Hand-over note, after the visit to the cluster operator.

They are building computing clusters and need a spine switch for InfiniBand XDR: one air-cooled box that joins 144 ports of 800 Gb/s, any port to any other at full rate. They expect to take 4,000 a year.

**Front.** Cables arrive on twin-port OSFP modules with flat tops, 22.58 x 13 x 100.4 mm and up to 30 W each, in standard port openings of 22.88 x 13.3 mm. One more such port is for fabric management. They also want two RJ45 Ethernet jacks, an RJ45 console and a USB-A socket, and a link lamp for each of the 144 ports.

**Rack.** 4U in a 19-inch rack, so at most 177.8 mm high, and it must pass 450 mm between the posts. Depth is at most 1,000 mm, handles included. Mass is at most 60 kg, as their lift takes no more. Their rail kit takes five M4 screws a side, 45 mm above the underside, at 60, 170, 350, 600 and 800 mm behind the front face.

**Power.** Each rack has two feeds of 200 to 240 V AC, with C15 cords that carry 10 A. The switch must run at full load with either feed dead. It may draw 8 kW at most.

**Air.** Ports face the cold aisle and air goes front to rear. The rooms are ASHRAE class A2, up to 35 °C at the inlet. The exhaust may be 30 K warmer than the inlet at full load, also with one fan dead.

**Service.** Fans and power supplies are changed from the rear while the switch runs, by one person without tools. A catch should let go at under 30 N. A unit offered upside down must not go home.

**Approval.** Class A limits for radio emission.

# The design

I start with the heat, because it sizes everything else. 144 ports of 800 Gb/s are 115.2 Tb/s, which is exactly four switch chips of 28.8 Tb/s. An 800 Gb/s port is four lanes of 200 Gb/s, so I send one lane of each port to each chip. Every chip then reaches every port, and no chip has to talk to another. The usual two-level network of the same chips would need eight below and four above. Twelve chips at 500 W are 6,000 W, and with 73 modules at 30 W that is 8,190 W, over the limit before a fan turns. The price of my choice is that a dead chip takes a quarter of every port's rate.

With four chips the sum is 2,000 W for chips, 2,190 W for modules, 900 W for ten fans, 250 W lost in converters and 45 W for a processor: about 5.4 kW. With supply losses and a reserve I design for 7,000 W.

**Seventy-three cages in 173 mm of height**

The case is 438 mm wide and 177 mm high, with 434 x 173 mm inside. A cage is 14 mm high, and the heat sink that rides on its module stands 11 mm above the roof. With cages on one face of each board, a row takes 29 mm, so five rows fit, with 15 cages across: five boards and 348 mm of width. With cages on both faces of a 4 mm board, three rows 57 mm apart hold six layers of twelve. That needs three boards and 279 mm of cages, and leaves strips between the rows for vents. I take the second.

Cages come in blocks of four, 23.23 mm apart, from 0.35 mm half-hard stainless strip: a folded shell, a floor and three dividers. A module lifts its sink by 0.35 mm against spring clips, which press with about 20 N, an estimate still to be tested. The 144 link lamps go in two fields of 72 beside the ports, because the strips above the ports are needed for air. The operator must therefore match lamp to port by position.

The panel has 1,512 vents of 2.4 mm square above and below the port blocks, 35 more round the management port and 112 of 4.5 mm down the edges, 112 cm² in all. Each port block carries a conductive foam strip, 1.6 mm thick in a gap of 1 mm.

**Four chips, two decks**

Each chip is 85 mm square and needs a vapour chamber of 190 x 134 mm. Two stand side by side. Putting the other two behind them would add at least 134 mm to a switch that is already 880 mm long over its handles; 1,014 mm is too deep, and the rear pair would breathe hot air. So I stack two decks, 86.5 mm apart. Each chamber carries 79 copper fins, 0.3 mm thick, 100 mm long and 55 mm high, which leave 2.5 mm under the tray above.

Four springs of 1.6 mm wire press each chamber down. Their rate is 79,000 x 1.6⁴ / (8 x 8.4³ x 4) = 27 N/mm; at 4.7 mm of squeeze that is 128 N each, 513 N a chip, or 71 kPa on the pad. The screws' shoulders bottom on an aluminium backplate, so nobody can squeeze the springs too far. The backplate's rails carry board and sink on a 1.5 mm steel tray with folded beams.

Lanes at 200 Gb/s should not cross more than 200 mm of laminate and a joint between boards. Twin-axial cables run from the port connectors to sockets whose rear faces are 46.5 mm from the chips.

**Feeding it from either side**

At 200 V and 10 A a cord gives 2,000 W, so one feed needs four cords and the switch eight supplies of 2,000 W. I choose a bought 54 V supply, 54.5 x 40 x 321.5 mm. Eight side by side need 436 mm, and I have 434, so they stand in two columns of four, with the fans between.

At 54 V, 7,000 W is 130 A. The lower deck carries more than the upper, as it also feeds two of the three port rows and the control board. Its chips, port rows, fans and processor take (1,080 + 1,530 + 450 + 45) / 54 = 58 A. I size each deck's feed for 65 A, through a 100 A fuse and two copper busbars, 16 x 2 mm. At their slots 22 mm² remain, which gives 3.0 A/mm². One heavy board joins all supplies and has windows for the air. On each supply's card edge the earth tongues are 13.5 mm long, power 12.5 and signals 11. The enable signal parts first, so power contacts open without load.

**Fans that can be pulled while the rest run**

Two rows of 80 mm fans, each with 10 mm beneath for plug and lamp, need 180 mm of height. 60 mm fans fit in two rows of five, and a failure then costs a tenth of them. Each is a counter-rotating pair of 95 CFM.

An open bay would let the other nine fans draw from the hot aisle. An aluminium flap hangs in each bay and falls against a sill when its fan stops. It is 58 mm wide in a 60.6 mm bay, so 1.3 mm leaks at each side.

A stainless leaf, 0.8 x 12 mm, holds each fan unit with two teeth; a finger inside the handle pushes it aside. An upturned fan unit meets a key in its shelf more than 50 mm short of home. An upturned supply's card meets the wall's stops about 13 mm short. In the top two bays there is 3 mm above the case, so an upturned supply can be lifted there until its card passes 33.2 to 34.8 mm above the bay's floor. Stops that end at 32 mm would let it by, to miss the socket; mine reach 35 mm, in all eight bays alike.

**Making and building it**

At 4,000 a year the tub, lid, panel, trays and bay walls are punched on a turret and folded on a brake, from galvanised steel, mostly 1 mm. That asks for one thickness a piece and an inside radius to suit. Cage parts, clips, latches, flaps, fan carriers and busbars run to 16,000 or more a year, apart from the management cage's own few, and go through progressive dies. Riding sinks are sawn from an extrusion and skived, so their base has one section. The fan handle is moulded in PC-ABS with 3 mm walls and 1° of draft. Chips, converters, connectors, chambers, fans and supplies are bought.

The rail screws enter drawn collars with 2.1 mm of thread. At 60 kg each of the ten carries 59 N. Between the outer bay walls and the tub 5.4 mm stay free for collars and screw tips.

Assembly runs from the rear forwards. The fan and supply bays are riveted together and into the tub, then come the power board, the lower deck, the upper deck and the control board. The rear cover is riveted on. The port rows are stacked from the bottom up and cabled, then the lid and front panel are screwed on, and fans and supplies slide in.

**Check against the brief**

- 144 ports at full rate: met by count, 4 x 28.8 = 115.2 Tb/s; signal quality to be tested.
- Management port: missed so far. Its cage and cables are there, but the 144 ports use up the 115.2 Tb/s, and the chips in the model have no lanes to spare for it. Before release, the chip's maker must confirm that each brings at least one beyond its 28.8 Tb/s.
- Port openings: met, 22.88 x 13.3 mm inside each cage.
- Jacks, USB and 144 link lamps: met.
- Height 177 mm of 177.8, width 438 mm of 450, depth 880 mm of 1,000 over badge and handles: met.
- Rail screws: met, at the given places.
- Mass: estimated at 49 kg, to be weighed.
- Either feed dead: enough by nominal rating, 4 x 2,000 W for 7,000 W, at 8.8 A a cord, but not shown for hot air. The supplies' maker must confirm 1,750 W each at 55 °C. Their C16 inlets take the C15 cords. If a supply fails as well, 6,000 W remain and the 7,000 W are not covered.
- Draw under 8 kW: 7 kW by design, to be measured.
- Exhaust: to be tested. I estimate 250 l/s with one fan dead; 7,000 / (1.15 x 1,005 x 0.25) = 24 K.
- Modules and chips at 35 °C inlet: to be tested.
- Change without tools: met. Finger catches and blind-mate contacts let each unit out to the rear, and the heaviest, a supply, is 1.3 kg.
- No unit home upside down: met, by the keys for the fans and the stops for the supplies.
- Catch under 30 N: estimated at 12 to 18 N for the fans; both catches to be tested.
- Class A emission: to be tested.
- 4,000 a year: the processes suit it.

Three weak spots are of my own making and stay open. The supplies have no duct of their own and breathe the air behind the chips, 50 to 55 °C at full load. If they aren't rated for that, they need a duct for cold air, which isn't in the model yet. The front vents are tight: 250 l/s through 112 cm² is 22 m/s, and the fans must pay for that in pressure. I have yet to work out the loss from panel to grille against the fans' curve; if they fall short, the panel needs more open area. And the foam round the ports keeps contact only if the port boards come within 0.15 mm of their 4 mm, which I have to order specially. If the board maker can't hold that, the foam and its gap must change.

design.py (build123d, millimetres) builds the pieces and their assembly, and ends with product, the parts list, where each made piece names the folder of its shop programs. Its other words: bodies: what moves as one, the first standing still; joins: how the copies of a body hold; joints: a tree, each at 0 in the pose drawn; after: joints that move first; holds_by: the pair that keeps a setting, or hand, or load; stops: copies that meet at the end of a range; springs: their two ends; cables: drawn only; order: each copy with the way it comes from, and how far; show: about six seconds of the product at work; comes_out: pulls right out; limbs: a latch, tab or flap that bends as part of its piece; yearly: how many are made in a year; spec: the ratings, loads, sizes and flows of such a product; tools: tool points with their payload. Part 1 of 3:

FILE: design.py
"""4U InfiniBand XDR switch: 72 OSFP cages, four switch chips, ten fan units, eight supplies."""
from build123d import *


# Case
WIDTH, DEPTH, HEIGHT = 438, 850, 177
T = 1                                           # chassis sheet, and its inside bend radius
MID = HEIGHT / 2
SIDE = WIDTH / 2 - T                            # outer face of the tub's walls
FLOOR, CEILING = 2 * T, HEIGHT - 2 * T          # inner faces of floor and lid
BEZEL, SEAM, SKIRT, GAP = 24, 715, 16, 0.3
CHIN, CORNER_STEP = 404, 5                      # width of the panel's bottom flange, and of the top one's rear edge
CSK_HOLE, CSK_D = 3.2, 4.6                      # seat of the flush screws and rivets
COLLAR_H, STANDOFF_D, M25_CLEAR, M3_CLEAR, M4_CLEAR = 1.1, 4.2, 2.9, 3.4, 4.5
LID_RIBS, LID_RIB = (157, 310), (360, 14, 0.8)  # length, width, depth
LID_RECESSES, LID_RECESS = [(-80, 588), (80, 588)], (100, 95, 0.5)
FOOT_RIBS, FOOT_RIB = (160, 500, 770), (260, 14, T)
SKIRT_Z, LID_SIDE_YS, COVER_SIDE_Y = 167, (100, 215, 350, 490, 600, 700), 780
PANEL_SCREWS = [(14, 30), (14, 147)]
RAIL_THREADS = [(y, 45) for y in (60, 170, 350, 600, 800)]  # M4 for the 19-inch rail kit
EARTH_THREADS = [(790, 110), (806, 110)]        # M4 for a two-hole earth lug

# Gaskets of conductive foam
GASKET_W, GASKET_T, GASKET_GAP = 3, 1.6, 1      # the strip, and the gap that it is squeezed into
GROOVE, GROOVE_Y = (396, 14, GASKET_GAP), 13    # under the panel's top and bottom flanges
BAY_GASKET_L, BAY_GASKET_Y, TOP_BAY_GASKET = 54, 845, (31, 8, 5.5)
LIP_GASKET_T = 1.2

# Ports: OSFP, 22.88 x 13.3 inside, 23.23 apart
PORT_W, PORT_H, PORT_PITCH = 22.88, 13.3, 23.23
CAGE_T = round(PORT_PITCH - PORT_W, 2)
CAGE_H = PORT_H + 2 * CAGE_T
MOUTH, PORT_STOP, CAGE_END = -1, 67, 84
FLAP_Y, FLAP, STOP_TAB = 8, (2.2, 14, 3), (2.2, 1.2, 90)  # lances are width, length, rise
FLAP_Z, STOP_Z, STAGGER = 4.6, 5.3, 1.6         # the stops pass between the OSFP module's upper and lower lips
LIP_ROOM = 2.5                                  # under the connector's nose, for the OSFP module's lower lip
PIN_YS, PIN_W, PIN_L, PIN_HOLE = (10, 36, 62), 0.92, 1.8, 0.9
TAB_YS, TAB_W = (8, 58), 3
FINGER_XS, FINGER_Y, FINGER = (-7.5, 0, 7.5), 0.5, (3, 8, 4)  # shield fingers, which press on the module
BACK_VENT, BACK_VENT_PITCH, BACK_SPLIT, CONNECTOR_H = (1.7, 4), 2.7, 5, 7.5
CAGE_FINS = dict(fin=0.3, pitch=2.1, height=10, count=10)
CAGE_SINK_W = (CAGE_FINS["count"] - 1) * CAGE_FINS["pitch"] + CAGE_FINS["fin"]
CAGE_SINK_L, CAGE_SINK_Y, EAR_L, EAR_T = 44, 42, 4, 1
PEDESTAL, PEDESTAL_RAMP = 1, 3                  # a module of 13 lifts the sink by 0.35
CLIP_T, CLIP_W, CLIP_YS, CLIP_PRELOAD = 0.3, 10, (-37.5, -33.5), 0.25
BLOCKS, ROWS = (-109, 0, 109), (MID - 57, MID, MID + 57)
FABRIC_X = -180                                 # the fabric management cage
PORT_BOARD_T, PORT_BOARD_Y = 4, (3, 165)        # ordered to a thickness within 0.15
LID_COLUMNS = [(x, y) for x in (-54.5, 54.5) for y in (44, 76)]
LID_POSTS = [(-168, 44), (168, 44)]
COLUMNS = LID_COLUMNS + [(-162, 110), (162, 110)]
SPACER_H = ROWS[1] - ROWS[0] - PORT_BOARD_T
POST_H = CEILING - ROWS[2] - PORT_BOARD_T / 2
FOOT_H = ROWS[0] - PORT_BOARD_T / 2 - T
PORT_CONVERTER, PORT_CONVERTER_AT, CONVERTER_SINK_H = (37, 23, 7), (28, 151), 13
CONSOLE, ETHERNET = (170, 19, 22.5), (192, 17, 25.5)  # x, width, height
STRIP_DEPTH, STRIP_HOLE = 4, 2.5

# Front panel
VENT, VENT_PITCH, VENT_OFFSET = 2.4, 3.4, 22.7
EDGE_VENT, EDGE_VENT_PITCH, EDGE_VENT_X = 4.5, 6, 209.7
BADGE, BADGE_AT = (25, 26, 1), (-179.5, 31.5)
LAMP_HOLE = 1.6
LAMP_XS = (172, 175, 181, 184, 187, 190)
LAMP_ZS = [148 + group + z for group in (-17.5, 0, 17.5) for z in (-4.6, -2, 2, 4.6)]
STATUS_Z, RESET_X, RESET_D = 111.5, 166.5, 3
STATUS_XS = {-1: [-175], 1: [172.8 + 3.6 * i for i in range(4)]}
LAMP_SCREWS = [(196, 165), (165.5, 122)]
LAMP_BOARD_Y, LAMP_BOARD_X, LAMP_BOARD_Z = 11, (161, 201), (99, 173)
PIPE_PLATE_X, PIPE_PLATE_Z = (162, 200), (107, 173)
THIN_BOARD, THICK_BOARD = 1.6, 3

# Switch trays
TRAY_DROP, TRAY_RIM, TRAY_RIM_YS, TRAY_SCREW_YS = 17, 24, [(225, 330), (370, 480)], (260, 450)
TRAY_T, TRAY_BEAM, TRAY_COLLAR_H, TRAY_PLAY = 1.5, 15.5, 1.3, 0.2
BEAM_VENT, BEAM_VENT_Z, BEAM_VENT_XS = (24, 5), -7.5, range(-180, 181, 30)
DECKS = (FLOOR + TRAY_DROP, MID + TRAY_DROP)    # undersides of the switch boards
DECK_POST_H = CEILING - DECKS[1] - THICK_BOARD  # the lower posts carry the upper tray, the upper ones the lid
SWITCH_BOARD_X, SWITCH_BOARD_Y = 211, (215, 500)
SWITCH_SCREWS = [(x, y) for x in (-204, 0, 204) for y in (262, 465)]
CHIPS = [(-100, 345), (100, 345)]
CHIP, CHIP_H, CONVERTER_H = 85, 4.7, 4.5
PAD_T, CHAMBER = 0.3, (190, 134, 4)
FIN_STACK, FIN_L, FIN_H = dict(thickness=0.3, pitch=2.4, count=79), 100, 55
RAIL_XS, RAIL_W = (-50, 50), 12                 # the backplate's rails, between board and tray
SINK_SCREWS, BACKPLATE_SCREWS = ([(x, y) for x in RAIL_XS for y in (-reach, reach)] for reach in (59, 40))
SHOULDER_D, SHOULDER_HOLE, RAIL_TAP = 5, 5.5, 8
GAP_PAD_T, GAP_PAD_ROOM = 1.5, 1.2              # the pad, and the gap that it is squeezed into
BACKPLATE, BACKPLATE_FIN, BACKPLATE_FIN_XS = (182, 134, 3.5), (2, 6), range(-90, 91, 5)
SPRING = dict(wire=1.6, outer=10, active_coils=4, free_length=18.2, fitted_length=13.5)
CHAMBER_Z = THICK_BOARD + CHIP_H + PAD_T
SPRING_Z = CHAMBER_Z + CHAMBER[2]
CABLE_SOCKET, CABLE_SOCKET_Y = (150, 22, 12), 245
BUNDLE_D, BUNDLE_PITCH, BUNDLE_BEND = 4.5, 7.5, 22  # twinax, and its bend radius

# Power
POWER_Y = 512                                   # rear face of the power board
POWER_FRONT = POWER_Y - THICK_BOARD
AIR_WINDOW_X, AIR_WINDOW_ZS = 142, [(39, 95), (125, 165)]
TERMINAL, TERMINAL_H = 13, 7                    # threaded power terminals, M4
BUSBAR_XS, BUSBAR_W, BUSBAR_T, BUSBAR_REACH = (-15, 15), 16, 2, 12
BUSBAR_SLOT, WASHER_T = (7.5, 5), 0.5
FUSE_PITCH, FUSE_BLADE, FUSE_BODY = 30, (41, 12, 1), (13, 12, 7)  # MIDI bolt-down fuse
FEED_X = BUSBAR_XS[0] - FUSE_PITCH
BUSBAR_Y, BUSBAR_Z = POWER_FRONT - TERMINAL_H, THICK_BOARD + TERMINAL_H
CONTROL_AT, CONTROL_Z, CONTROL_BOARD = (0, 577), 9, ((-100, 125), (-55, 55))
CONTROL_HOLES = [(x, y) for x in (-92, 88) for y in (-48, 48)]
MODULE, MODULE_H, MODULE_PITCH = 95, 16, 87     # COM Express compact, M2.5
SINK_BASE, SINK_FIN_L, SINK_FINS = 4, 78, dict(fin=0.8, pitch=(MODULE - 0.8) / 20, height=40, count=21)

# Supply bays
SUPPLY_W, SUPPLY_H, SUPPLY_L, SUPPLY_PITCH = 54.5, 40, 321.5, 42
INNER_X = 154.5                                 # backs of the bay walls
OUTER_X = INNER_X + SUPPLY_W + 2 * (T + GAP)
SUPPLY_X = (INNER_X + OUTER_X) / 2
SUPPLY_ZS = [MID + T / 2 + SUPPLY_PITCH * i for i in (-2, -1, 0, 1)]
CARD_Z, CARD_W, CARD_T, CARD_SLOT = 9, 45, 1.6, 2.4
CARD_TONGUES = [((-CARD_W / 2, -18), 13.5), ((-17, 8), 12.5), ((9, 17), 11), ((18, CARD_W / 2), 13.5)]  # earth, power, signals with the enable, earth
LEVER_L, BARB_Y, BARB_Z, BARB_H = 60, -28, 11.5, 1.3
LEVER_TURN, LATCH_PLAY = 3.6, 0.8
WALL_FLANGE, WALL_HOLE, WALL_RIVET_YS = 12.5, 7.5, (545, 690, 843)
PLATE_TAB_YS, PLATE_TAB = (550, 640, 740, 827), 10  # of the supply shelves
SUPPLY_STOP, SUPPLY_STOP_Z = (11, 7.5, 90), 29.5   # the stops stand in the way of an upturned supply's card
RUNNER, RUNNER_Y = (300, 24, SUPPLY_ZS[0] - FLOOR), 693
SUPPLY_WINDOW, SUPPLY_WINDOW_Z = (32, 21), 27.5
WALL_XS = (-OUTER_X + WALL_HOLE, -INNER_X - WALL_HOLE, INNER_X + WALL_HOLE, OUTER_X - WALL_HOLE)
POWER_TAB_ZS, POWER_TAB = [z + (SUPPLY_PITCH - T) / 2 for z in SUPPLY_ZS], 9  # one over each socket, clear of its tracks

# Fan bays
FAN, FAN_L, FAN_HOLES = 60, 76, 50              # 60 mm fan, holes 50 apart
UNIT_H, UNIT_L, DIVIDER_T = 70, 114, 1.5
FAN_PITCH = FAN + 2 * GAP + DIVIDER_T
FAN_XS = [FAN_PITCH * i for i in range(-2, 3)]
DIVIDER_XS = [x + FAN_PITCH / 2 for x in FAN_XS[:-1]]
SHELF_PITCH, SHELF_Y, SHELF_FLANGE, SHELF_LIP = 81, 650, 10.6, 10.2
SHELVES = [CEILING - SHELF_PITCH * i for i in (2, 1, 0)]
SHELF_RIVET_YS, SHELF_RIVET_DROP = (657, 808), 5.5
ROD_D, ROD_Y, ROD_Z, ROD_PLAY = 2, 666, 77.5, 0.1  # the back-flow flaps' hinge
FAN_FLAP, CURL, FAN_FLAP_OPEN = (58, 66.5, 0.5), 300, 82  # width, length, thickness
SILL_Y, SILL_H = ROD_Y + ROD_D / 2 + ROD_PLAY - DIVIDER_T / 2, 13
DIVIDER_Y, DIVIDER_TABS, DIVIDER_TAB = 658, {"bottom": (690, 752, 810), "top": (ROD_Y, 770, 828)}, 10
FAN_STOP, FAN_STOP_X = (12, 5, 90), 16.5
FAN_KEY, FAN_KEY_X, FAN_KEY_Y, KEY_NOTCH = (5, 7.5, 90), 26.5, 795, (7, 9)  # only the notched underside passes the key
BAFFLE_Y, BAFFLE_H = 745, 9.3
FAN_BOARD_X, FAN_BOARD_Y, FAN_BOARD_Z, FAN_BOARD_ROOM = 148, (703, 729), 2, 5
TONGUE_X, TONGUE_Y = -97, 634                   # the fan board's tongue brings its headers before the flaps
FAN_BOARD_SCREWS = [(x, 709) for x in (-140, 0, 140)] + [(-122, 660)]
PLUG, PLUG_Z = (16, 4), 7
GRILLE, GRILLE_PITCH = (5.6, 3.6), (6.6, 4.65)
FAN_LAMP, FAN_LAMP_D, FAN_LAMP_L = (-18.5, 7.1), 3.2, 9
HUB_D, SPOKES, SPOKE_W = 28, 12, 1.5            # the inlet's finger guard
HANDLE, HANDLE_WALL, HANDLE_SCREW_X = (54, 12, 26), 3, 23
CHEEK_TAB_Y = -1.55
LEAF_T, LEAF_W, LEAF_RIVET_Y, LEAF_Y, LEAF_TAB_X = 0.8, 12, -32, -5.5, -2
LEAF_TURN, LEAF_TRAVEL = 4.5, 3.3               # the grille's slot ends the tab's travel
TOOTH_H, TOOTH_SPAN, TOOTH_YS = 1.5, 16, (-13.5, -7.5)
LID_REAR_SCREWS = [(x, 708) for x in (-147, -52, 52, 147)]
LINTEL_RIVETS = [(x, 843) for x in (-129, -64, 0, 64, 129)] + [(x, 728) for x in (-135, -103, -72, 72, 103, 135)]

# Cable headers, each in its board's plane
SWITCH_POWER = {"left": (-192, 227), "right": (192, 227), "fans": (-120, 482), "control": (120, 482)}
CHIP_LINKS = [(x + 70, y + 85) for x, y in CHIPS]
PORT_POWER, PORT_SIGNAL, SERVICE_Y = (-163, 151.5), (166, 150), 52
FAN_POWER, FAN_SIGNAL, LAMP_HEADER, SUPPLY_SIGNAL = (-135, 645), (-110, 643), (186, 104.5), (-75, 15)
CONTROL_POWER = (108, -36)
CONTROL_COLUMNS = {-72: ("supplies", "chip 1", "chip 3", "left lamps", "fans 1", "fans 2"),
                   68: ("chip 2", "chip 4", "right lamps", "console", "ethernet", "row 1", "row 2", "row 3")}
CONTROL_SIGNAL = {name: (x, 12.5 * i - 44) for x, column in CONTROL_COLUMNS.items() for i, name in enumerate(column)}
POWER_HEADER_H, SIGNAL_HEADER_H, LAMP_HEADER_H = 10, 4.2, 6

UP, DOWN, FRONT, REAR, LEFT, RIGHT = (0, 0, 1), (0, 0, -1), (0, -1, 0), (0, 1, 0), (-1, 0, 0), (1, 0, 0)
ON = (Align.CENTER, Align.CENTER, Align.MIN)
UNDER = (Align.CENTER, Align.CENTER, Align.MAX)
CUT = Mode.SUBTRACT


def about(middle, size):
    return middle - size / 2, middle + size / 2


def facing(way, points, along=None):
    """Places at the points, with z along way."""
    return [Plane(p, x_dir=along, z_dir=way).location for p in points]


def flanks(x, points, inward=False):
    """Places at (y, z) on both sides of the case, facing out or in."""
    return [facing((-s if inward else s, 0, 0), [(s * x, y, z)])[0] for s in (-1, 1) for y, z in points]


def block(xs, ys, zs, mode=Mode.ADD):
    with Locations((min(xs), min(ys), min(zs))):
        Box(abs(xs[1] - xs[0]), abs(ys[1] - ys[0]), abs(zs[1] - zs[0]), align=Align.MIN, mode=mode)


def fold(plane, points, span, t=T):
    """Sheet bent along a middle line, at an inside radius of one thickness."""
    way = Vector(*map(abs, plane.z_dir))
    with BuildSketch(Plane(way * span[0], plane.x_dir, plane.z_dir)) as section:
        with BuildLine():
            FilletPolyline(*points, radius=1.5 * t)
        trace(line_width=t)
    extrude(section.sketch, amount=span[1] - span[0], dir=way)


def channel(half, web, tip, t=T):
    """Middle line of a U: outer half width, outer face of the web, tips of the legs."""
    x, z = half - t / 2, web + (t / 2 if tip > web else -t / 2)
    return [(-x, tip), (-x, z), (x, z), (x, tip)]


def holes(places, d, t=T):
    with Locations(*places):
        Cylinder(d / 2, t, align=UNDER, mode=CUT)


def countersinks(places, t=T):
    with Locations(*places):
        CounterSinkHole(CSK_HOLE / 2, CSK_D / 2, depth=t, counter_sink_angle=90)


def collars(places, thread=3, t=T, height=COLLAR_H):
    """Drawn and tapped collars."""
    with Locations(*places):
        Cylinder((thread + t) / 2, height, align=ON)
        Cylinder(thread / 2, 3 * t, mode=CUT)


def embosses(places, length, width, height):
    with BuildPart() as boss:
        with BuildSketch():
            RectangleRounded(length + 2 * height, width + 2 * height, 2 + height)
        extrude(amount=height, taper=45)
    with Locations(*places):
        add(boss.part)
        add(Pos(0, 0, -T) * boss.part, mode=CUT)


def lances(places, width, length, rise, t=T):
    """Tabs cut on three sides. Each place is a root on the sheet's middle plane; the tab lay along its y."""
    tab = (Align.CENTER, Align.MIN, Align.CENTER)
    with Locations(*places):
        Box(width, length, t, align=tab, mode=CUT)
        Cylinder(t / 2, width, rotation=(0, 90, 0))
    with Locations(*[p * Rot(rise, 0, 0) for p in places]):
        Box(width, length, t, align=tab)


def roots(way, toward, points):
    """Places of lances that are cut along toward and rise along way."""
    return facing(way, points, Vector(toward).cross(Vector(way)))


# Case

MODULE_HOLES = [(x, y) for x in about(0, MODULE_PITCH) for y in about(0, MODULE_PITCH)]
CONTROL_SCREWS = [(CONTROL_AT[0] + x, CONTROL_AT[1] + y) for x, y in MODULE_HOLES + CONTROL_HOLES]
SKIRT_POINTS = [(y, SKIRT_Z) for y in LID_SIDE_YS]
COVER_POINTS = [(COVER_SIDE_Y, SKIRT_Z)]
FLOOR_SEATS = facing(DOWN, [(x, y, T) for x in WALL_XS for y in WALL_RIVET_YS])
TRAY_SEATS = [flanks(SIDE, [(y, z) for y in TRAY_SCREW_YS]) for z in DECKS]
LID_SEATS = facing(UP, [(x, y, CEILING + T) for x, y in LID_COLUMNS + LID_POSTS + LID_REAR_SCREWS]) + flanks(SIDE + T, SKIRT_POINTS)
COVER_RIVETS = facing(UP, [(x, y, CEILING + T) for x, y in LINTEL_RIVETS + [(x, WALL_RIVET_YS[-1]) for x in WALL_XS]])
COVER_SEATS = flanks(SIDE + T, COVER_POINTS)
PANEL_SEATS = flanks(SIDE + T, PANEL_SCREWS)
TUB_COLLARS = flanks(SIDE - T, PANEL_SCREWS + SKIRT_POINTS + COVER_POINTS, inward=True)
RAIL_COLLARS = flanks(SIDE - T, RAIL_THREADS + EARTH_THREADS, inward=True)
FEET = facing(DOWN, [(0, y, T) for y in FOOT_RIBS], RIGHT)
RUNNERS = facing(UP, [(s * SUPPLY_X, RUNNER_Y, FLOOR) for s in (-1, 1)], REAR)
RIBS = facing(DOWN, [(0, y, CEILING) for y in LID_RIBS], RIGHT)
RECESSES = facing(DOWN, [(x, y, CEILING) for x, y in LID_RECESSES], RIGHT)
TUB_GROOVE, LID_GROOVE = facing(UP, [(0, GROOVE_Y, FLOOR)], RIGHT), facing(DOWN, [(0, GROOVE_Y, CEILING)], RIGHT)


def make_tub():
    with BuildPart() as tub:
        fold(Plane.XZ, channel(SIDE, T, CEILING - T), (2 * T, DEPTH))
        embosses(FEET, *FOOT_RIB)
        embosses(RUNNERS, *RUNNER)
        embosses(TUB_GROOVE, *GROOVE)
        holes([(x, y, FLOOR) for x, y in COLUMNS + CONTROL_SCREWS], STANDOFF_D)
        countersinks(FLOOR_SEATS + TRAY_SEATS[0] + TRAY_SEATS[1])
        collars(TUB_COLLARS)
        collars(RAIL_COLLARS, 4)
    return tub.part


def make_lid():
    with BuildPart() as lid:
        fold(Plane.XZ, channel(SIDE + T, CEILING + T, CEILING + T - SKIRT), (BEZEL + GAP, SEAM))
        block((T - SIDE, SIDE - T), (2 * T, BEZEL + GAP), (CEILING, CEILING + T))  # tongue under the panel's flange
        embosses(RIBS, *LID_RIB)
        embosses(RECESSES, *LID_RECESS)
        embosses(LID_GROOVE, *GROOVE)
        countersinks(LID_SEATS)
    return lid.part


def make_rear_cover():
    with BuildPart() as cover:
        fold(Plane.XZ, channel(SIDE + T, CEILING + T, CEILING + T - SKIRT), (SEAM + GAP, DEPTH))
        countersinks(COVER_RIVETS + COVER_SEATS)
    return cover.part


def cage_width(ports):
    return ports * PORT_PITCH + CAGE_T


FABRIC = (FABRIC_X, cage_width(1), CAGE_H)


def lamps(side):
    return [(side * x, z) for x in LAMP_XS for z in LAMP_ZS] + [(x, STATUS_Z) for x in STATUS_XS[side]]


def panel_openings():
    """x, z, width and height of the windows and square vents."""
    play = 2 * GASKET_GAP
    found = [(x, z, cage_width(4) + play, 2 * CAGE_H + PORT_BOARD_T + play) for x in BLOCKS for z in ROWS]
    found += [(x, MID - (PORT_BOARD_T + h) / 2, w + play, h + play) for x, w, h in (FABRIC, CONSOLE, ETHERNET)]
    fields = [(x, z + s * VENT_OFFSET, 28, 3, VENT, VENT_PITCH) for x in BLOCKS for z in ROWS for s in (-1, 1)]
    fields += [(FABRIC_X, MID - VENT_OFFSET, 7, 3, VENT, VENT_PITCH), (FABRIC_X, MID + 4.7, 7, 2, VENT, VENT_PITCH)]
    fields += [(s * EDGE_VENT_X, MID, 2, 28, EDGE_VENT, EDGE_VENT_PITCH) for s in (-1, 1)]
    for x, z, across, high, size, pitch in fields:
        found += [(x + p.position.X, z + p.position.Y, size, size) for p in GridLocations(pitch, pitch, across, high)]
    return found

def make_front_panel():
    half = SIDE - T
    wires = [Pos(x, z) * Wire.make_rect(w, h) for x, z, w, h in panel_openings()]
    wires += [Pos(p) * Wire.make_circle(LAMP_HOLE / 2) for p in lamps(-1) + lamps(1)]
    wires += [Pos(RESET_X, STATUS_Z) * Wire.make_circle(RESET_D / 2)]
    face = Plane.XZ * Face(Pos(0, MID) * Wire.make_rect(2 * half, CEILING - FLOOR), wires)
    with BuildPart() as panel:
        fold(Plane.XY, channel(SIDE + T, 0, BEZEL), (FLOOR, CEILING))
        fold(Plane.YZ, [(T / 2, MID), (T / 2, HEIGHT - T / 2), (BEZEL, HEIGHT - T / 2)], (-half, half))
        fold(Plane.YZ, [(T / 2, MID), (T / 2, T / 2), (BEZEL, T / 2)], about(0, CHIN))
        block((-SIDE - T, SIDE + T), (2.5 * T, BEZEL), (HEIGHT - T, HEIGHT))  # the top flange covers the corners
        for s in (-1, 1):
            block((s * CHIN / 2, s * WIDTH / 2), (BEZEL - CORNER_STEP, BEZEL), (HEIGHT - T, HEIGHT), CUT)
        countersinks(PANEL_SEATS)
        block((-half, half), (0, T), (FLOOR, CEILING), CUT)
        add(Solid.extrude(face, (0, T, 0)), clean=False)
    return panel.part


def make_badge():
    with BuildPart() as badge:
        with BuildSketch():
            RectangleRounded(*BADGE[:2], 1)
        extrude(amount=BADGE[2])
    return badge.part


def make_port_strip(centre=False):
    with BuildPart() as strip:
        Box(cage_width(4), STRIP_DEPTH, PORT_BOARD_T)
        if centre:
            Cylinder(STRIP_HOLE / 2, STRIP_DEPTH, rotation=(90, 0, 0), mode=CUT)
    return strip.part


def make_gasket(width, height):
    """Foam strip laid round a cage's nose, with a lead-in for the panel."""
    with BuildPart() as gasket:
        Box(width + 2 * GASKET_T, height + 2 * GASKET_T, GASKET_W, align=ON)
        chamfer(gasket.edges().group_by(Axis.Z)[-1], GASKET_T / 2)
        Box(width, height, GASKET_W, align=ON, mode=CUT)
    return gasket.part


def make_strip_gasket(length, width=GASKET_W, height=GASKET_T):
    with BuildPart() as gasket:
        Box(length, width, height, align=ON)
        chamfer(gasket.edges().group_by(Axis.Z)[-1].filter_by(Axis.X), 0.45 * height)
    return gasket.part


# Cages: z = 0 is the face of the port board

def port_xs(ports):
    return [PORT_PITCH * (i - (ports - 1) / 2) for i in range(ports)]


def wall_xs(ports):
    return [PORT_PITCH * (i - ports / 2) for i in range(ports + 1)]


def flap_roots(x, side):
    """Latch flap of a cage wall, for the port on that side of it."""
    return roots((side, 0, 0), REAR, [(x, FLAP_Y, FLAP_Z + STAGGER * side)])


def stop_roots(x, side):
    """Forward stop of a cage wall, for the port on that side of it."""
    return roots((side, 0, 0), FRONT, [(x, PORT_STOP + CAGE_T / 2, STOP_Z + STAGGER * side)])


def finger_roots(ports):
    return roots(DOWN, REAR, [(x + dx, FINGER_Y, CAGE_H - CAGE_T / 2) for x in port_xs(ports) for dx in FINGER_XS])


def make_cage_shell(ports=4):
    left, *dividers, right = wall_xs(ports)
    half, roof, back = cage_width(ports) / 2, CAGE_H - CAGE_T / 2, CAGE_END + 1.5 * CAGE_T
    vents = [x + BACK_VENT_PITCH * (i - 3.5) for x in port_xs(ports) for i in range(8)]
    with BuildPart() as shell:
        fold(Plane.XZ, channel(half, CAGE_H, 0, CAGE_T), (MOUTH, CAGE_END), CAGE_T)
        for span in ((2 * CAGE_T - half, -BACK_SPLIT / 2), (BACK_SPLIT / 2, half - 2 * CAGE_T)):  # the back wall, parted for the strip's carrier
            fold(Plane.YZ, [(CAGE_END - 1, roof), (back, roof), (back, CONNECTOR_H + 0.1)], span, CAGE_T)
        with Locations(*[(x, back, CONNECTOR_H + 1) for x in vents if abs(x) > BACK_SPLIT / 2 + 1.5]):
            Box(BACK_VENT[0], CAGE_T, BACK_VENT[1], align=ON, mode=CUT)
        with Locations(*[(x, CAGE_SINK_Y, roof) for x in port_xs(ports)]):  # windows for the sinks
            Box(CAGE_SINK_W + 0.4, CAGE_SINK_L + 0.4, CAGE_T, mode=CUT)
        lances(finger_roots(ports), *FINGER, CAGE_T)
        for x, side in ((left, 1), (right, -1)):
            lances(flap_roots(x, side), *FLAP, CAGE_T)
            lances(stop_roots(x, side), *STOP_TAB, CAGE_T)
            for y in PIN_YS:
                block(about(x, CAGE_T), about(y, PIN_W), (-PIN_L, 0))
        for x in dividers:
            for y in TAB_YS:
                block(about(x, 0.45), about(y, TAB_W + 0.1), (PORT_H, CAGE_H), CUT)
        for y in TAB_YS:  # notches for the floor's tabs
            block(about(0, cage_width(ports)), about(y - 3, TAB_W + 0.1), (0, CAGE_T), CUT)
    return shell.part


def make_cage_floor(ports=4):
    with BuildPart() as floor:
        block(about(0, cage_width(ports) - 2 * CAGE_T), (MOUTH, PORT_STOP), (0, CAGE_T))
        for y in TAB_YS:
            block(about(0, cage_width(ports)), about(y - 3, TAB_W), (0, CAGE_T))
        for x in wall_xs(ports)[1:-1]:
            for y in PIN_YS:
                block(about(x, 0.45), about(y, PIN_W + 0.1), (0, CAGE_T), CUT)
    return floor.part


def make_cage_divider():
    with BuildPart() as divider:
        sheet = about(0, CAGE_T)
        block(sheet, (MOUTH, PORT_STOP + 2), (CAGE_T, CAGE_T + PORT_H))
        for y in TAB_YS:
            block(sheet, about(y, TAB_W), (PORT_H, CAGE_H))
        for y in PIN_YS:
            block(sheet, about(y, PIN_W), (-PIN_L, CAGE_T))
        lances(flap_roots(0, -1) + flap_roots(0, 1), *FLAP, CAGE_T)
        lances(stop_roots(0, -1) + stop_roots(0, 1), *STOP_TAB, CAGE_T)
    return divider.part


def cage_sink_base():
    """y and z of its section: two ears lie on the roof, z = 0, and the pedestal hangs into the port."""
    half, ear = CAGE_SINK_L / 2, CAGE_SINK_L / 2 + EAR_L
    return [(-ear, EAR_T), (-ear, 0), (-half, 0), (-half, -CAGE_T), (PEDESTAL_RAMP - half, -PEDESTAL), (half, -PEDESTAL), (half, 0), (ear, 0), (ear, EAR_T)]


def make_cage_sink():
    fin, pitch, height, count = CAGE_FINS.values()
    with BuildPart() as sink:
        with BuildSketch(Plane.YZ):
            Polygon(*cage_sink_base(), align=None)
        extrude(amount=CAGE_SINK_W / 2, both=True)
        with Locations((0, 0, EAR_T)), GridLocations(pitch, 0, count, 1):
            Box(fin, CAGE_SINK_L, height, align=ON)
    return sink.part


def make_sink_clip(ports=4):
    """A strip on the roof, with a tongue that presses on an ear of each sink."""
    root, low, high = CLIP_YS[1], CLIP_T / 2, CLIP_T / 2 + EAR_T - CLIP_PRELOAD
    with BuildPart() as clip:
        block(about(0, cage_width(ports) - 2), CLIP_YS, (0, CLIP_T))
        for x in port_xs(ports):
            fold(Plane.YZ, [(root, low), (root + 1, low), (root + 2.5, high), (-CAGE_SINK_L / 2 - 0.5, high)], about(x, CLIP_W), CLIP_T)
    return clip.part


def make_port_connector(ports=4):
    across, nose = about(0, cage_width(ports) - 1.2), (PORT_STOP + 3, PORT_STOP + 11.5)
    with BuildPart() as connector:
        block(across, (nose[0], CAGE_END + 4), (0, CONNECTOR_H))
        block(across, nose, (0, LIP_ROOM), CUT)
        for x in port_xs(ports):
            block(about(x, 20.3), nose, about(4.2, 1.3), CUT)
    return connector.part


def rj45(z, latch):
    """RJ45 jack, 11.9 x 6.8; latch is +1 for the catch on top."""
    edge = z + latch * 3.4
    block(about(0, 11.9), (MOUTH, MOUTH + 8.8), about(z, 6.8), CUT)
    block(about(0, 6.3), (MOUTH, MOUTH + 11.2), (z - latch * 3.4, edge + latch * 1.5), CUT)
    block(about(0, 4.06), (MOUTH, MOUTH + 2.4), (edge, edge + latch * 3), CUT)
    block(about(0, 6.3), (MOUTH + 2.4, MOUTH + 11.2), (edge, edge + latch * 3), CUT)


def make_console_stack():
    _, width, height = CONSOLE
    with BuildPart() as stack:
        block(about(0, width), (MOUTH, 26), (-height, 0))
        block(about(0, 12.5), (MOUTH, 8), about(-4.3, 5.1), CUT)  # USB type A
        block(about(0, 11), (0, 8), (-4.2, -2.4))
        rj45(-14.4, -1)
    return stack.part


def make_ethernet_stack():
    _, width, height = ETHERNET
    with BuildPart() as stack:
        block(about(0, width), (MOUTH, 26), (-height, 0))
        rj45(-height / 2 + 5.3, 1)
        rj45(-height / 2 - 5.3, -1)
        for x in (-5.2, 5.2):  # link lamps
            for z in (-2, 2 - height):
                block(about(x, 3), (MOUTH, MOUTH + 0.3), about(z, 1.6), CUT)
    return stack.part


def cage_pins(middle):
    xs = [b + x for b in BLOCKS for x in wall_xs(4)] + [FABRIC_X + x for x in wall_xs(1) if middle]
    return [(x, y) for x in xs for y in PIN_YS]


def make_converter_sink():
    with BuildPart() as sink:
        Box(*PORT_CONVERTER[:2], CONVERTER_SINK_H, align=ON)
        with Locations((0, 0, 2)), GridLocations(4, 0, 9, 1):
            Box(2.8, PORT_CONVERTER[1], CONVERTER_SINK_H, align=ON, mode=CUT)
    return sink.part


def make_port_board(middle=False):
    front, rear = PORT_BOARD_Y
    with BuildPart() as board:
        with BuildSketch() as outline:
            with Locations((0, front)):
                Rectangle(408 if middle else 316, rear - front, align=(Align.CENTER, Align.MIN))
            with Locations((0, rear)):
                Rectangle(352, rear - 35, align=(Align.CENTER, Align.MAX))
            fillet(outline.vertices(), 1)
            with Locations(*COLUMNS, *([] if middle else LID_POSTS)):
                Circle(M3_CLEAR / 2, mode=CUT)
            with Locations(*cage_pins(middle)):
                Circle(PIN_HOLE / 2, mode=CUT)
        extrude(amount=PORT_BOARD_T)
    return board.part


def plain_board(xs, ys, thickness, screws, d=M3_CLEAR):
    with BuildPart() as board:
        block(xs, ys, (0, thickness))
        fillet(board.edges().filter_by(Axis.Z), 1)
        holes([(x, y, thickness) for x, y in screws], d, thickness)
    return board.part


def lamp_screws(side):
    return [(side * x, z) for x, z in LAMP_SCREWS]


def make_lamp_board(side):
    return plain_board([side * x for x in LAMP_BOARD_X], LAMP_BOARD_Z, THIN_BOARD, lamp_screws(side))


def make_light_pipes(side):
    """z = 0 is the back of the panel; the pipes' tips stand in its holes."""
    plate, reach = 1.5, LAMP_BOARD_Y - T
    with BuildPart() as pipes:
        block([side * x for x in PIPE_PLATE_X], PIPE_PLATE_Z, (-plate, 0))
        with Locations(*lamps(side)):
            Cone(LAMP_HOLE / 2 - 0.15, LAMP_HOLE / 2 - 0.2, T, align=ON)
            Cone(0.65, 0.8, reach - 1.2, align=UNDER)
        with Locations(*lamp_screws(side)):
            Cone(2.9, 3.1, reach, align=UNDER)
            with Locations((0, 0, -plate)):
                Cone(1.3, 1.2, reach - plate, align=UNDER, mode=CUT)
        if side > 0:
            holes([(RESET_X, STATUS_Z, 0)], RESET_D, plate)
    return pipes.part


# Switch trays: z = 0 is the underside of the switch board

TRAY_HALF = SIDE - T - TRAY_PLAY
TRAY_COLLARS = flanks(TRAY_HALF - TRAY_T, [(y, 0) for y in TRAY_SCREW_YS], inward=True)
SINK_HOLES = [(cx + x, cy + y) for cx, cy in CHIPS for x, y in SINK_SCREWS]
BACKPLATE_SEATS = facing(DOWN, [(cx + x, cy + y, -TRAY_DROP) for cx, cy in CHIPS for x, y in BACKPLATE_SCREWS])
RAIL_H = TRAY_DROP - TRAY_T
BUSBAR_YS = (BUSBAR_Y - FUSE_BLADE[2], BUSBAR_Y)  # the plus bar lies on the fuse's blade
SWITCH_TERMINALS = [(x, y - BUSBAR_REACH) for x, y in zip(BUSBAR_XS, BUSBAR_YS)]


def make_switch_tray():
    t, front, rear = TRAY_T, TRAY_RIM_YS[0][0], TRAY_RIM_YS[-1][1]
    beams = channel((rear - front) / 2 + 3 * t, -TRAY_DROP, TRAY_BEAM - TRAY_DROP, t)  # they carry the sinks from wall to wall
    with BuildPart() as tray:
        fold(Plane.YZ, [(y + (front + rear) / 2, z) for y, z in beams], about(0, 2 * (TRAY_HALF - 2 * t)), t)
        for ys in TRAY_RIM_YS:
            fold(Plane.XZ, channel(TRAY_HALF, -TRAY_DROP, TRAY_RIM - TRAY_DROP, t), ys, t)
        with Locations(*[(x, 0, BEAM_VENT_Z) for x in BEAM_VENT_XS]):  # air for the backplates
            Box(BEAM_VENT[0], 2 * DEPTH, BEAM_VENT[1], mode=CUT)
        holes([(x, y, t - TRAY_DROP) for x, y in SWITCH_SCREWS], STANDOFF_D, t)
        countersinks(BACKPLATE_SEATS, t)
        collars(TRAY_COLLARS, 3, t, TRAY_COLLAR_H)
    return tray.part


def make_switch_board():
    with BuildPart() as board:
        add(plain_board((-SWITCH_BOARD_X, SWITCH_BOARD_X), SWITCH_BOARD_Y, THICK_BOARD, SWITCH_SCREWS))
        holes([(x, y, THICK_BOARD) for x, y in SINK_HOLES], SHOULDER_HOLE, THICK_BOARD)
    return board.part


def make_slab(length, width, height):
    """Outline of a chip, converter, pad or cable socket"""
    with BuildPart() as slab:
        Box(length, width, height, align=ON)
    return slab.part


def make_backplate():
    """Its rails carry board and sink on the tray; its fins cool the core converter."""
    (width, length, base), (fin, fin_h), top = BACKPLATE, BACKPLATE_FIN, -CONVERTER_H - GAP_PAD_ROOM
    hanging = (Align.CENTER, Align.MAX)
    with BuildPart() as plate:
        with BuildSketch(Plane.XZ) as section:
            with Locations((0, top)):
                Rectangle(width, base, align=hanging)
            with Locations(*[(x, top) for x in BACKPLATE_FIN_XS]):
                Rectangle(fin, base + fin_h, align=hanging)
            with Locations(*[(x, 0) for x in RAIL_XS]):
                Rectangle(RAIL_W, RAIL_H, align=hanging)
            fillet(section.vertices(), 0.5)
        extrude(amount=length / 2, both=True)
        for places, thread, drill in ((spots(SINK_SCREWS), 4, 3.3), (facing(DOWN, [(x, y, -RAIL_H) for x, y in BACKPLATE_SCREWS]), 3, 2.5)):
            holes(places, thread, RAIL_TAP)
            holes(places, drill, RAIL_H)
    return plate.part


def make_vapour_chamber():
    with BuildPart() as chamber:
        with BuildSketch():
            RectangleRounded(*CHAMBER[:2], 4)
            with Locations(*SINK_SCREWS):
                Circle(SHOULDER_HOLE / 2, mode=CUT)
        extrude(amount=CHAMBER[2])
    return chamber.part


def make_fin_stack():
    t, pitch, count = FIN_STACK.values()
    with BuildPart() as stack:
        Box((count - 1) * pitch + t, FIN_L, FIN_H, align=ON)
        with Locations((0, 0, t)), GridLocations(pitch, 0, count - 1, 1):
            Box(pitch - t, FIN_L, FIN_H - 2 * t, align=ON, mode=CUT)
    return stack.part


def make_sink_spring():
    with BuildPart() as spring:
        Cylinder(SPRING["outer"] / 2, SPRING["fitted_length"], align=ON)
        Hole(SPRING["outer"] / 2 - SPRING["wire"])
    return spring.part


BUSBAR_SEATS = facing(UP, [(0, -BUSBAR_REACH, BUSBAR_T)], REAR) + facing(FRONT, [(0, -BUSBAR_T, BUSBAR_REACH)], UP)
POWER_SCREWS = [(x, z) for x in WALL_XS for z in POWER_TAB_ZS]
TERMINAL_ZS = [z + BUSBAR_Z + BUSBAR_REACH for z in DECKS]


def make_busbar():
    """y = 0 and z = 0 are the faces that lie on the terminals."""
    t, leg = BUSBAR_T, BUSBAR_REACH + BUSBAR_W / 2
    with BuildPart() as bar:
        fold(Plane.YZ, [(-leg, t / 2), (-t / 2, t / 2), (-t / 2, leg)], about(0, BUSBAR_W), t)
        with BuildSketch(*BUSBAR_SEATS):
            SlotOverall(*BUSBAR_SLOT)
        extrude(amount=-t, mode=CUT)
    return bar.part


def make_deck_fuse():
    with BuildPart() as fuse:
        Box(*FUSE_BLADE, align=ON)
        Box(*FUSE_BODY)
        holes([(x, 0, FUSE_BLADE[2]) for x in about(0, FUSE_PITCH)], M4_CLEAR, FUSE_BLADE[2])
    return fuse.part


def make_terminal():
    with BuildPart() as terminal:
        Box(TERMINAL, TERMINAL, TERMINAL_H, align=ON)
        holes([(0, 0, TERMINAL_H)], 4, TERMINAL_H - 0.5)
    return terminal.part


def make_power_board():
    with BuildPart() as board:
        add(plain_board((-214, 214), (4, 173), THICK_BOARD, POWER_SCREWS))
        with BuildSketch() as windows:  # for the air of fans and supplies
            for low, high in AIR_WINDOW_ZS:
                with Locations((0, (low + high) / 2)):
                    Rectangle(2 * AIR_WINDOW_X, high - low)
            with Locations(*[(BUSBAR_XS[0], z) for z in TERMINAL_ZS]):
                Rectangle(2 * (FUSE_PITCH + TERMINAL), 20, mode=CUT)
            with Locations(*[(s * SUPPLY_X, z + SUPPLY_WINDOW_Z) for s in (-1, 1) for z in SUPPLY_ZS]):
                Rectangle(*SUPPLY_WINDOW)
            fillet(windows.vertices(), 2)
        extrude(amount=THICK_BOARD, mode=CUT)
    return board.part


def make_control_board():
    return plain_board(*CONTROL_BOARD, THIN_BOARD, MODULE_HOLES + CONTROL_HOLES)


def make_processor_module():
    with BuildPart() as module:
        block(about(0, MODULE), about(0, MODULE), (5, MODULE_H))
        block(about(0, 78), about(-30, 7), (0, 5))
        with Locations(*MODULE_HOLES):
            Cylinder(3, 5, align=ON)
            Hole(M25_CLEAR / 2)
    return module.part


def make_processor_pad():
    with BuildPart() as pad:
        Box(MODULE, MODULE, PAD_T, align=ON)
        holes([(x, y, PAD_T) for x, y in MODULE_HOLES], M25_CLEAR, PAD_T)
    return pad.part


def make_processor_sink():
    fin, pitch, height, count = SINK_FINS.values()
    with BuildPart() as sink:
        Box(MODULE, MODULE, SINK_BASE, align=ON)
        with Locations((0, 0, SINK_BASE)), GridLocations(pitch, 0, count, 1):
            Box(fin, SINK_FIN_L, height, align=ON)
        holes([(x, y, SINK_BASE) for x, y in MODULE_HOLES], M25_CLEAR, SINK_BASE)
    return sink.part


# Bay walls: x = 0 is the wall's back, z = 0 half height; hand is -1 for those that stand turned over, right of their bays

WALL_COLLARS = facing(REAR, [(WALL_HOLE, POWER_Y + T, z - MID) for z in POWER_TAB_ZS])
WALL_SEATS = facing(RIGHT, [(T, y, z - SHELF_RIVET_DROP - MID) for y in SHELF_RIVET_YS for z in SHELVES])
TOOTH_WINDOW, TOOTH_WINDOW_H = (DEPTH + TOOTH_YS[0] - 1, DEPTH + TOOTH_YS[1] + LATCH_PLAY), TOOTH_SPAN + 2


def supply_stops(hand):
    return roots(RIGHT, FRONT, [(T / 2, DEPTH - SUPPLY_L - T / 2, hand * (z + SUPPLY_STOP_Z - MID)) for z in SUPPLY_ZS])

def make_bay_wall(inner, hand):
    half = CEILING - MID
    with BuildPart() as wall:
        fold(Plane.XZ, [(x, z) for z, x in channel(half, 0, WALL_FLANGE)], (POWER_Y + 2 * T, DEPTH if inner else DEPTH - 2 * T))
        for z in POWER_TAB_ZS:
            fold(Plane.XY, [(T / 2, POWER_Y + 3), (T / 2, POWER_Y + T / 2), (WALL_FLANGE, POWER_Y + T / 2)], about(z - MID, POWER_TAB))
        collars(WALL_COLLARS)
        lances(supply_stops(hand), *SUPPLY_STOP)
        holes([(WALL_HOLE, y, z) for y in WALL_RIVET_YS for z in (T - half, half)], CSK_HOLE)
        with Locations(*[(T / 2, y, z - T / 2 - MID) for y in PLATE_TAB_YS for z in SUPPLY_ZS[1:]]):  # slots for the supply shelves
            Box(T, PLATE_TAB + 0.2, T + 0.2, mode=CUT)
        if hand > 0:
            for z in SUPPLY_ZS:  # seats of the supplies' barbs
                block((0, T), (DEPTH + BARB_Y - 10, DEPTH + BARB_Y + LATCH_PLAY), about(z + BARB_Z - MID, 8), CUT)
        elif inner:
            for z in SHELVES[:2]:  # seats of the outer fan units' teeth
                block((0, T), TOOTH_WINDOW, about(MID - z - UNIT_H / 2, TOOTH_WINDOW_H), CUT)
        if inner:
            countersinks(WALL_SEATS)
        else:  # a lip shuts the gap to the tub
            fold(Plane.XY, [(T / 2, DEPTH - 3), (T / 2, DEPTH - T / 2), (OUTER_X - SIDE + T + GAP, DEPTH - T / 2)], (2 * T - half, half - 2 * T))
    return wall.part


def make_supply_shelf():
    """The floor of a bay, from its mouth to its stops. Its tabs lie in both walls, and the outer ones butt on the tub."""
    with BuildPart() as shelf:
        block((INNER_X + T + 0.1, OUTER_X - T - 0.1), (DEPTH - SUPPLY_L, DEPTH - 0.1), about(0, T))
        for y in PLATE_TAB_YS:
            block((INNER_X, SIDE - T - 0.1), about(y, PLATE_TAB), about(0, T))
    return shelf.part


def make_supply():
    """y = 0 is its face, z = 0 its underside."""
    half = SUPPLY_W / 2
    inlet = [(-12.125, -8.15), (12.125, -8.15), (12.125, 3.5), (7.5, 8.15), (-7.5, 8.15), (-12.125, 3.5)]  # IEC 60320 C16
    with BuildPart() as supply:
        block((-half, half), (-SUPPLY_L, 0), (0, SUPPLY_H))
        chamfer(supply.edges().group_by(Axis.Y)[0], 1)
        for xs, length in CARD_TONGUES:
            block(xs, (-SUPPLY_L - length, -SUPPLY_L), about(CARD_Z, CARD_T))
        with BuildSketch(Plane.XZ):
            with Locations((9, 22)):
                RectangleRounded(30, 22, 5)
        extrude(amount=-2)
        with BuildSketch(Plane.XZ.offset(-2)):
            with Locations((9, 22)):
                Polygon(*inlet, align=None)
            with Locations((9, 14.5)):
                Circle(1.8, mode=CUT)
        extrude(amount=17, mode=CUT)
        for x, z, tip in ((2, 20, -3), (16, 20, -3), (9, 24, 0)):  # earth stands foremost
            block(about(x, 2), (-15, tip), about(z, 4))
        vents = [(21, 36), (15, 36), (1, 36), (-21, 36), (-21, 32), (-21, 20), (21, 8), (21, 4), (15, 4), (1, 4)] + [(-13, z) for z in (12, 16, 20, 24, 28)]
        for x, z in vents:
            block(about(x, 5), (-3, 0), about(z, 2.4), CUT)
        holes(facing(REAR, [(-20.5, 0, 26)]), 3)  # status lamp
        fold(Plane.YZ, [(0, 3.5), (27, 3.5), (27, 36.5), (0, 36.5)], (-17, -6.5), 3)  # handle
        block((-half, 5 - half), (-LEVER_L, 0), about(BARB_Z, 13), CUT)  # room for the latch
    return supply.part


def make_supply_latch():
    side = -SUPPLY_W / 2
    with BuildPart() as latch:
        block((side, side + 0.8), (-LEVER_L, 2), about(BARB_Z, 11))
        block((side, -22), (1, 2), about(BARB_Z, 11))
        block((-25.5, -22), (1, 24), about(BARB_Z, 11))
        with BuildSketch(Plane.XY.offset(BARB_Z)):
            Polygon((side, BARB_Y - 8), (side, BARB_Y), (side - BARB_H, BARB_Y), align=None)
        extrude(amount=3, both=True)
    return latch.part


def socket(size, mouth, depth, funnel):
    """A blind-mate socket, with its mouth at z = 0."""
    with BuildPart() as body:
        Box(*size, align=UNDER)
        Box(*mouth, depth, align=UNDER, mode=CUT)
        with BuildSketch():
            Rectangle(mouth[0] + 2 * funnel, mouth[1] + 2 * funnel)
        extrude(amount=-funnel, taper=45, mode=CUT)
    return body.part


def make_supply_socket():
    with BuildPart() as body:
        add(socket((53, 9, 14), (CARD_W + 1, CARD_SLOT), 11.5, 3))
        with BuildSketch(Plane.YZ):  # the two rows of spring contacts as ridges
            Polygon((CARD_SLOT / 2, -3), (CARD_T / 2, -5), (CARD_T / 2, -7), (CARD_SLOT / 2, -9), align=None)
            mirror(about=Plane.YZ)
        extrude(amount=CARD_W / 2, both=True)
    return body.part


# Fan bays: z = 0 is the top of a shelf

FAN_STOPS, FAN_KEYS = (roots(UP, FRONT, [(x + (inboard if x < 0 else -inboard), y, -T / 2) for x in FAN_XS])
                       for inboard, y in ((FAN_STOP_X, DEPTH - UNIT_L - T / 2), (FAN_KEY_X, FAN_KEY_Y)))
LINTEL_COLLARS = facing(DOWN, [(x, y, -T) for x, y in LID_REAR_SCREWS])


def make_fan_shelf(lintel=False):
    flat = INNER_X - 2 * T
    with BuildPart() as shelf:
        fold(Plane.XZ, channel(INNER_X, 0, -SHELF_FLANGE), (SHELF_Y, DEPTH - 2 * T))
        fold(Plane.YZ, [(DEPTH - 3, -T / 2), (DEPTH - T / 2, -T / 2), (DEPTH - T / 2, -SHELF_LIP)], (-flat, flat))
        holes(flanks(INNER_X, [(y, -SHELF_RIVET_DROP) for y in SHELF_RIVET_YS]), CSK_HOLE)
        for x in DIVIDER_XS:
            for y in DIVIDER_TABS["top"] + (() if lintel else DIVIDER_TABS["bottom"]):
                block(about(x, DIVIDER_T + 0.2), about(y, DIVIDER_TAB + 0.2), (-T, 0), CUT)
        if lintel:
            holes(LINTEL_RIVETS, CSK_HOLE)
            collars(LINTEL_COLLARS)
        else:
            holes(FAN_BOARD_SCREWS, STANDOFF_D)
            lances(FAN_STOPS, *FAN_STOP)
            lances(FAN_KEYS, *FAN_KEY)
    return shelf.part


def make_lip_gasket():
    """Stuck behind and under a shelf's lip; z = 0 is the lip's edge, y = 0 its face."""
    low, lead = -LIP_GASKET_T, 0.45
    with BuildPart() as gasket:
        with BuildSketch(Plane.YZ):
            Polygon((-2 * T, 2), (-2 * T, low + lead), (lead - 2 * T, low), (-lead, low), (0, low + lead), (0, 0), (-T, 0), (-T, 2), align=None)
        extrude(amount=INNER_X - 2 * T, both=True)
    return gasket.part


def make_fan_divider():
    sheet, top, notch = about(0, DIVIDER_T), SHELF_PITCH - T, DIVIDER_T + 0.2
    with BuildPart() as divider:
        block(sheet, (DIVIDER_Y, DEPTH - 2 * T), (0, top))
        block(sheet, (DEPTH - 2 * T, DEPTH), (0, UNIT_H))
        for ys, zs in ((DIVIDER_TABS["bottom"], (-T, 0)), (DIVIDER_TABS["top"], (top, top + T))):
            for y in ys:
                block(sheet, about(y, DIVIDER_TAB), zs)
        block(sheet, TOOTH_WINDOW, about(UNIT_H / 2, TOOTH_WINDOW_H), CUT)
        block(sheet, about(BAFFLE_Y, notch), (top - BAFFLE_H - 0.1, top), CUT)
        block(sheet, about(SILL_Y, notch), (0, SILL_H + 0.1), CUT)
        block(sheet, (FAN_BOARD_Y[0] - 1, FAN_BOARD_Y[1] + 1), (0, FAN_BOARD_ROOM), CUT)
        holes(facing(RIGHT, [(DIVIDER_T / 2, ROD_Y, ROD_Z)]), ROD_D + 2 * ROD_PLAY, DIVIDER_T)
    return divider.part


def make_fan_baffle():
    """Lies in the dividers' notches, and shuts the way back over the fans."""
    with BuildPart() as baffle:
        Box(2 * (INNER_X - 2 * T), DIVIDER_T, BAFFLE_H, align=UNDER)
    return baffle.part


def make_fan_flap():
    """Hangs on its curl. A running fan lifts it; air from the rear shuts it on the sill."""
    width, length, t = FAN_FLAP
    r = ROD_D / 2 + ROD_PLAY + t / 2
    with BuildPart() as flap:
        with BuildSketch(Plane.YZ):
            with BuildLine():
                Line((r, -length), (r, 0))
                CenterArc((0, 0), r, 0, CURL)
            trace(line_width=t)
        extrude(amount=width / 2, both=True)
    return flap.part


ROD_L = 2 * (INNER_X - T - GAP)  # between the flanges of the shelf above


def make_flap_rod():
    with BuildPart() as rod:
        Cylinder(ROD_D / 2, ROD_L, rotation=(0, 90, 0))
    return rod.part


def make_flap_sill():
    with BuildPart() as sill:
        Box(2 * (INNER_X - GAP), DIVIDER_T, SILL_H, align=ON)
        block((-FAN_BOARD_X - 1, TONGUE_X + 1), about(0, DIVIDER_T), (0, FAN_BOARD_ROOM), CUT)
    return sill.part


def make_fan_board():
    with BuildPart() as board:
        block((-FAN_BOARD_X, FAN_BOARD_X), FAN_BOARD_Y, (0, THIN_BOARD))
        block((-FAN_BOARD_X, TONGUE_X), (TONGUE_Y, FAN_BOARD_Y[0]), (0, THIN_BOARD))
        fillet(board.edges().filter_by(Axis.Z), 1)
        holes([(x, y, THIN_BOARD) for x, y in FAN_BOARD_SCREWS], M3_CLEAR, THIN_BOARD)
    return board.part


def make_fan_socket():
    return socket((22, 2 * (PLUG_Z - FAN_BOARD_Z - THIN_BOARD), 16), PLUG, 9, 1.1)


# Fan unit: y = 0 is the face of the grille, z = 0 the underside

FAN_Z = UNIT_H - FAN / 2
FAN_SEATS = facing(FRONT, [(x, -UNIT_L, z) for x in about(0, FAN_HOLES) for z in about(FAN_Z, FAN_HOLES)])
HANDLE_SEATS = facing(FRONT, [(x, CHEEK_TAB_Y - T / 2, UNIT_H / 2) for x in (-HANDLE_SCREW_X, HANDLE_SCREW_X)])
LEAF_SEAT = facing(LEFT, [(-FAN / 2, LEAF_RIVET_Y, UNIT_H / 2)])
LEAF_X = T + LEAF_T / 2 - FAN / 2
LAMP_SEAT = facing(REAR, [(FAN_LAMP[0], 0, FAN_LAMP[1])])


def grille():
    """x, z, width and height of the brick-bond openings; the lowest half row is left out for the bend"""
    (w, h), (across, up) = GRILLE, GRILLE_PITCH
    found = [(across * (i - 2.5), UNIT_H / 2 + 6 * up + 3.8, w, 2) for i in range(6)]
    for row in range(-6, 7):
        bricks = [(across * i, w) for i in range(-3, 4)] + [(-25.1, 3), (25.1, 3)] if row % 2 else [(across * (i - 3.5), w) for i in range(8)]
        if row == -6:  # beside the lamp
            bricks = [(-24, 3.8)] + bricks[2:]
        found += [(x, UNIT_H / 2 + row * up, wide, h) for x, wide in bricks if abs(row) > 1 or 5 < x < 17 or -17 < x < -8]
    return found
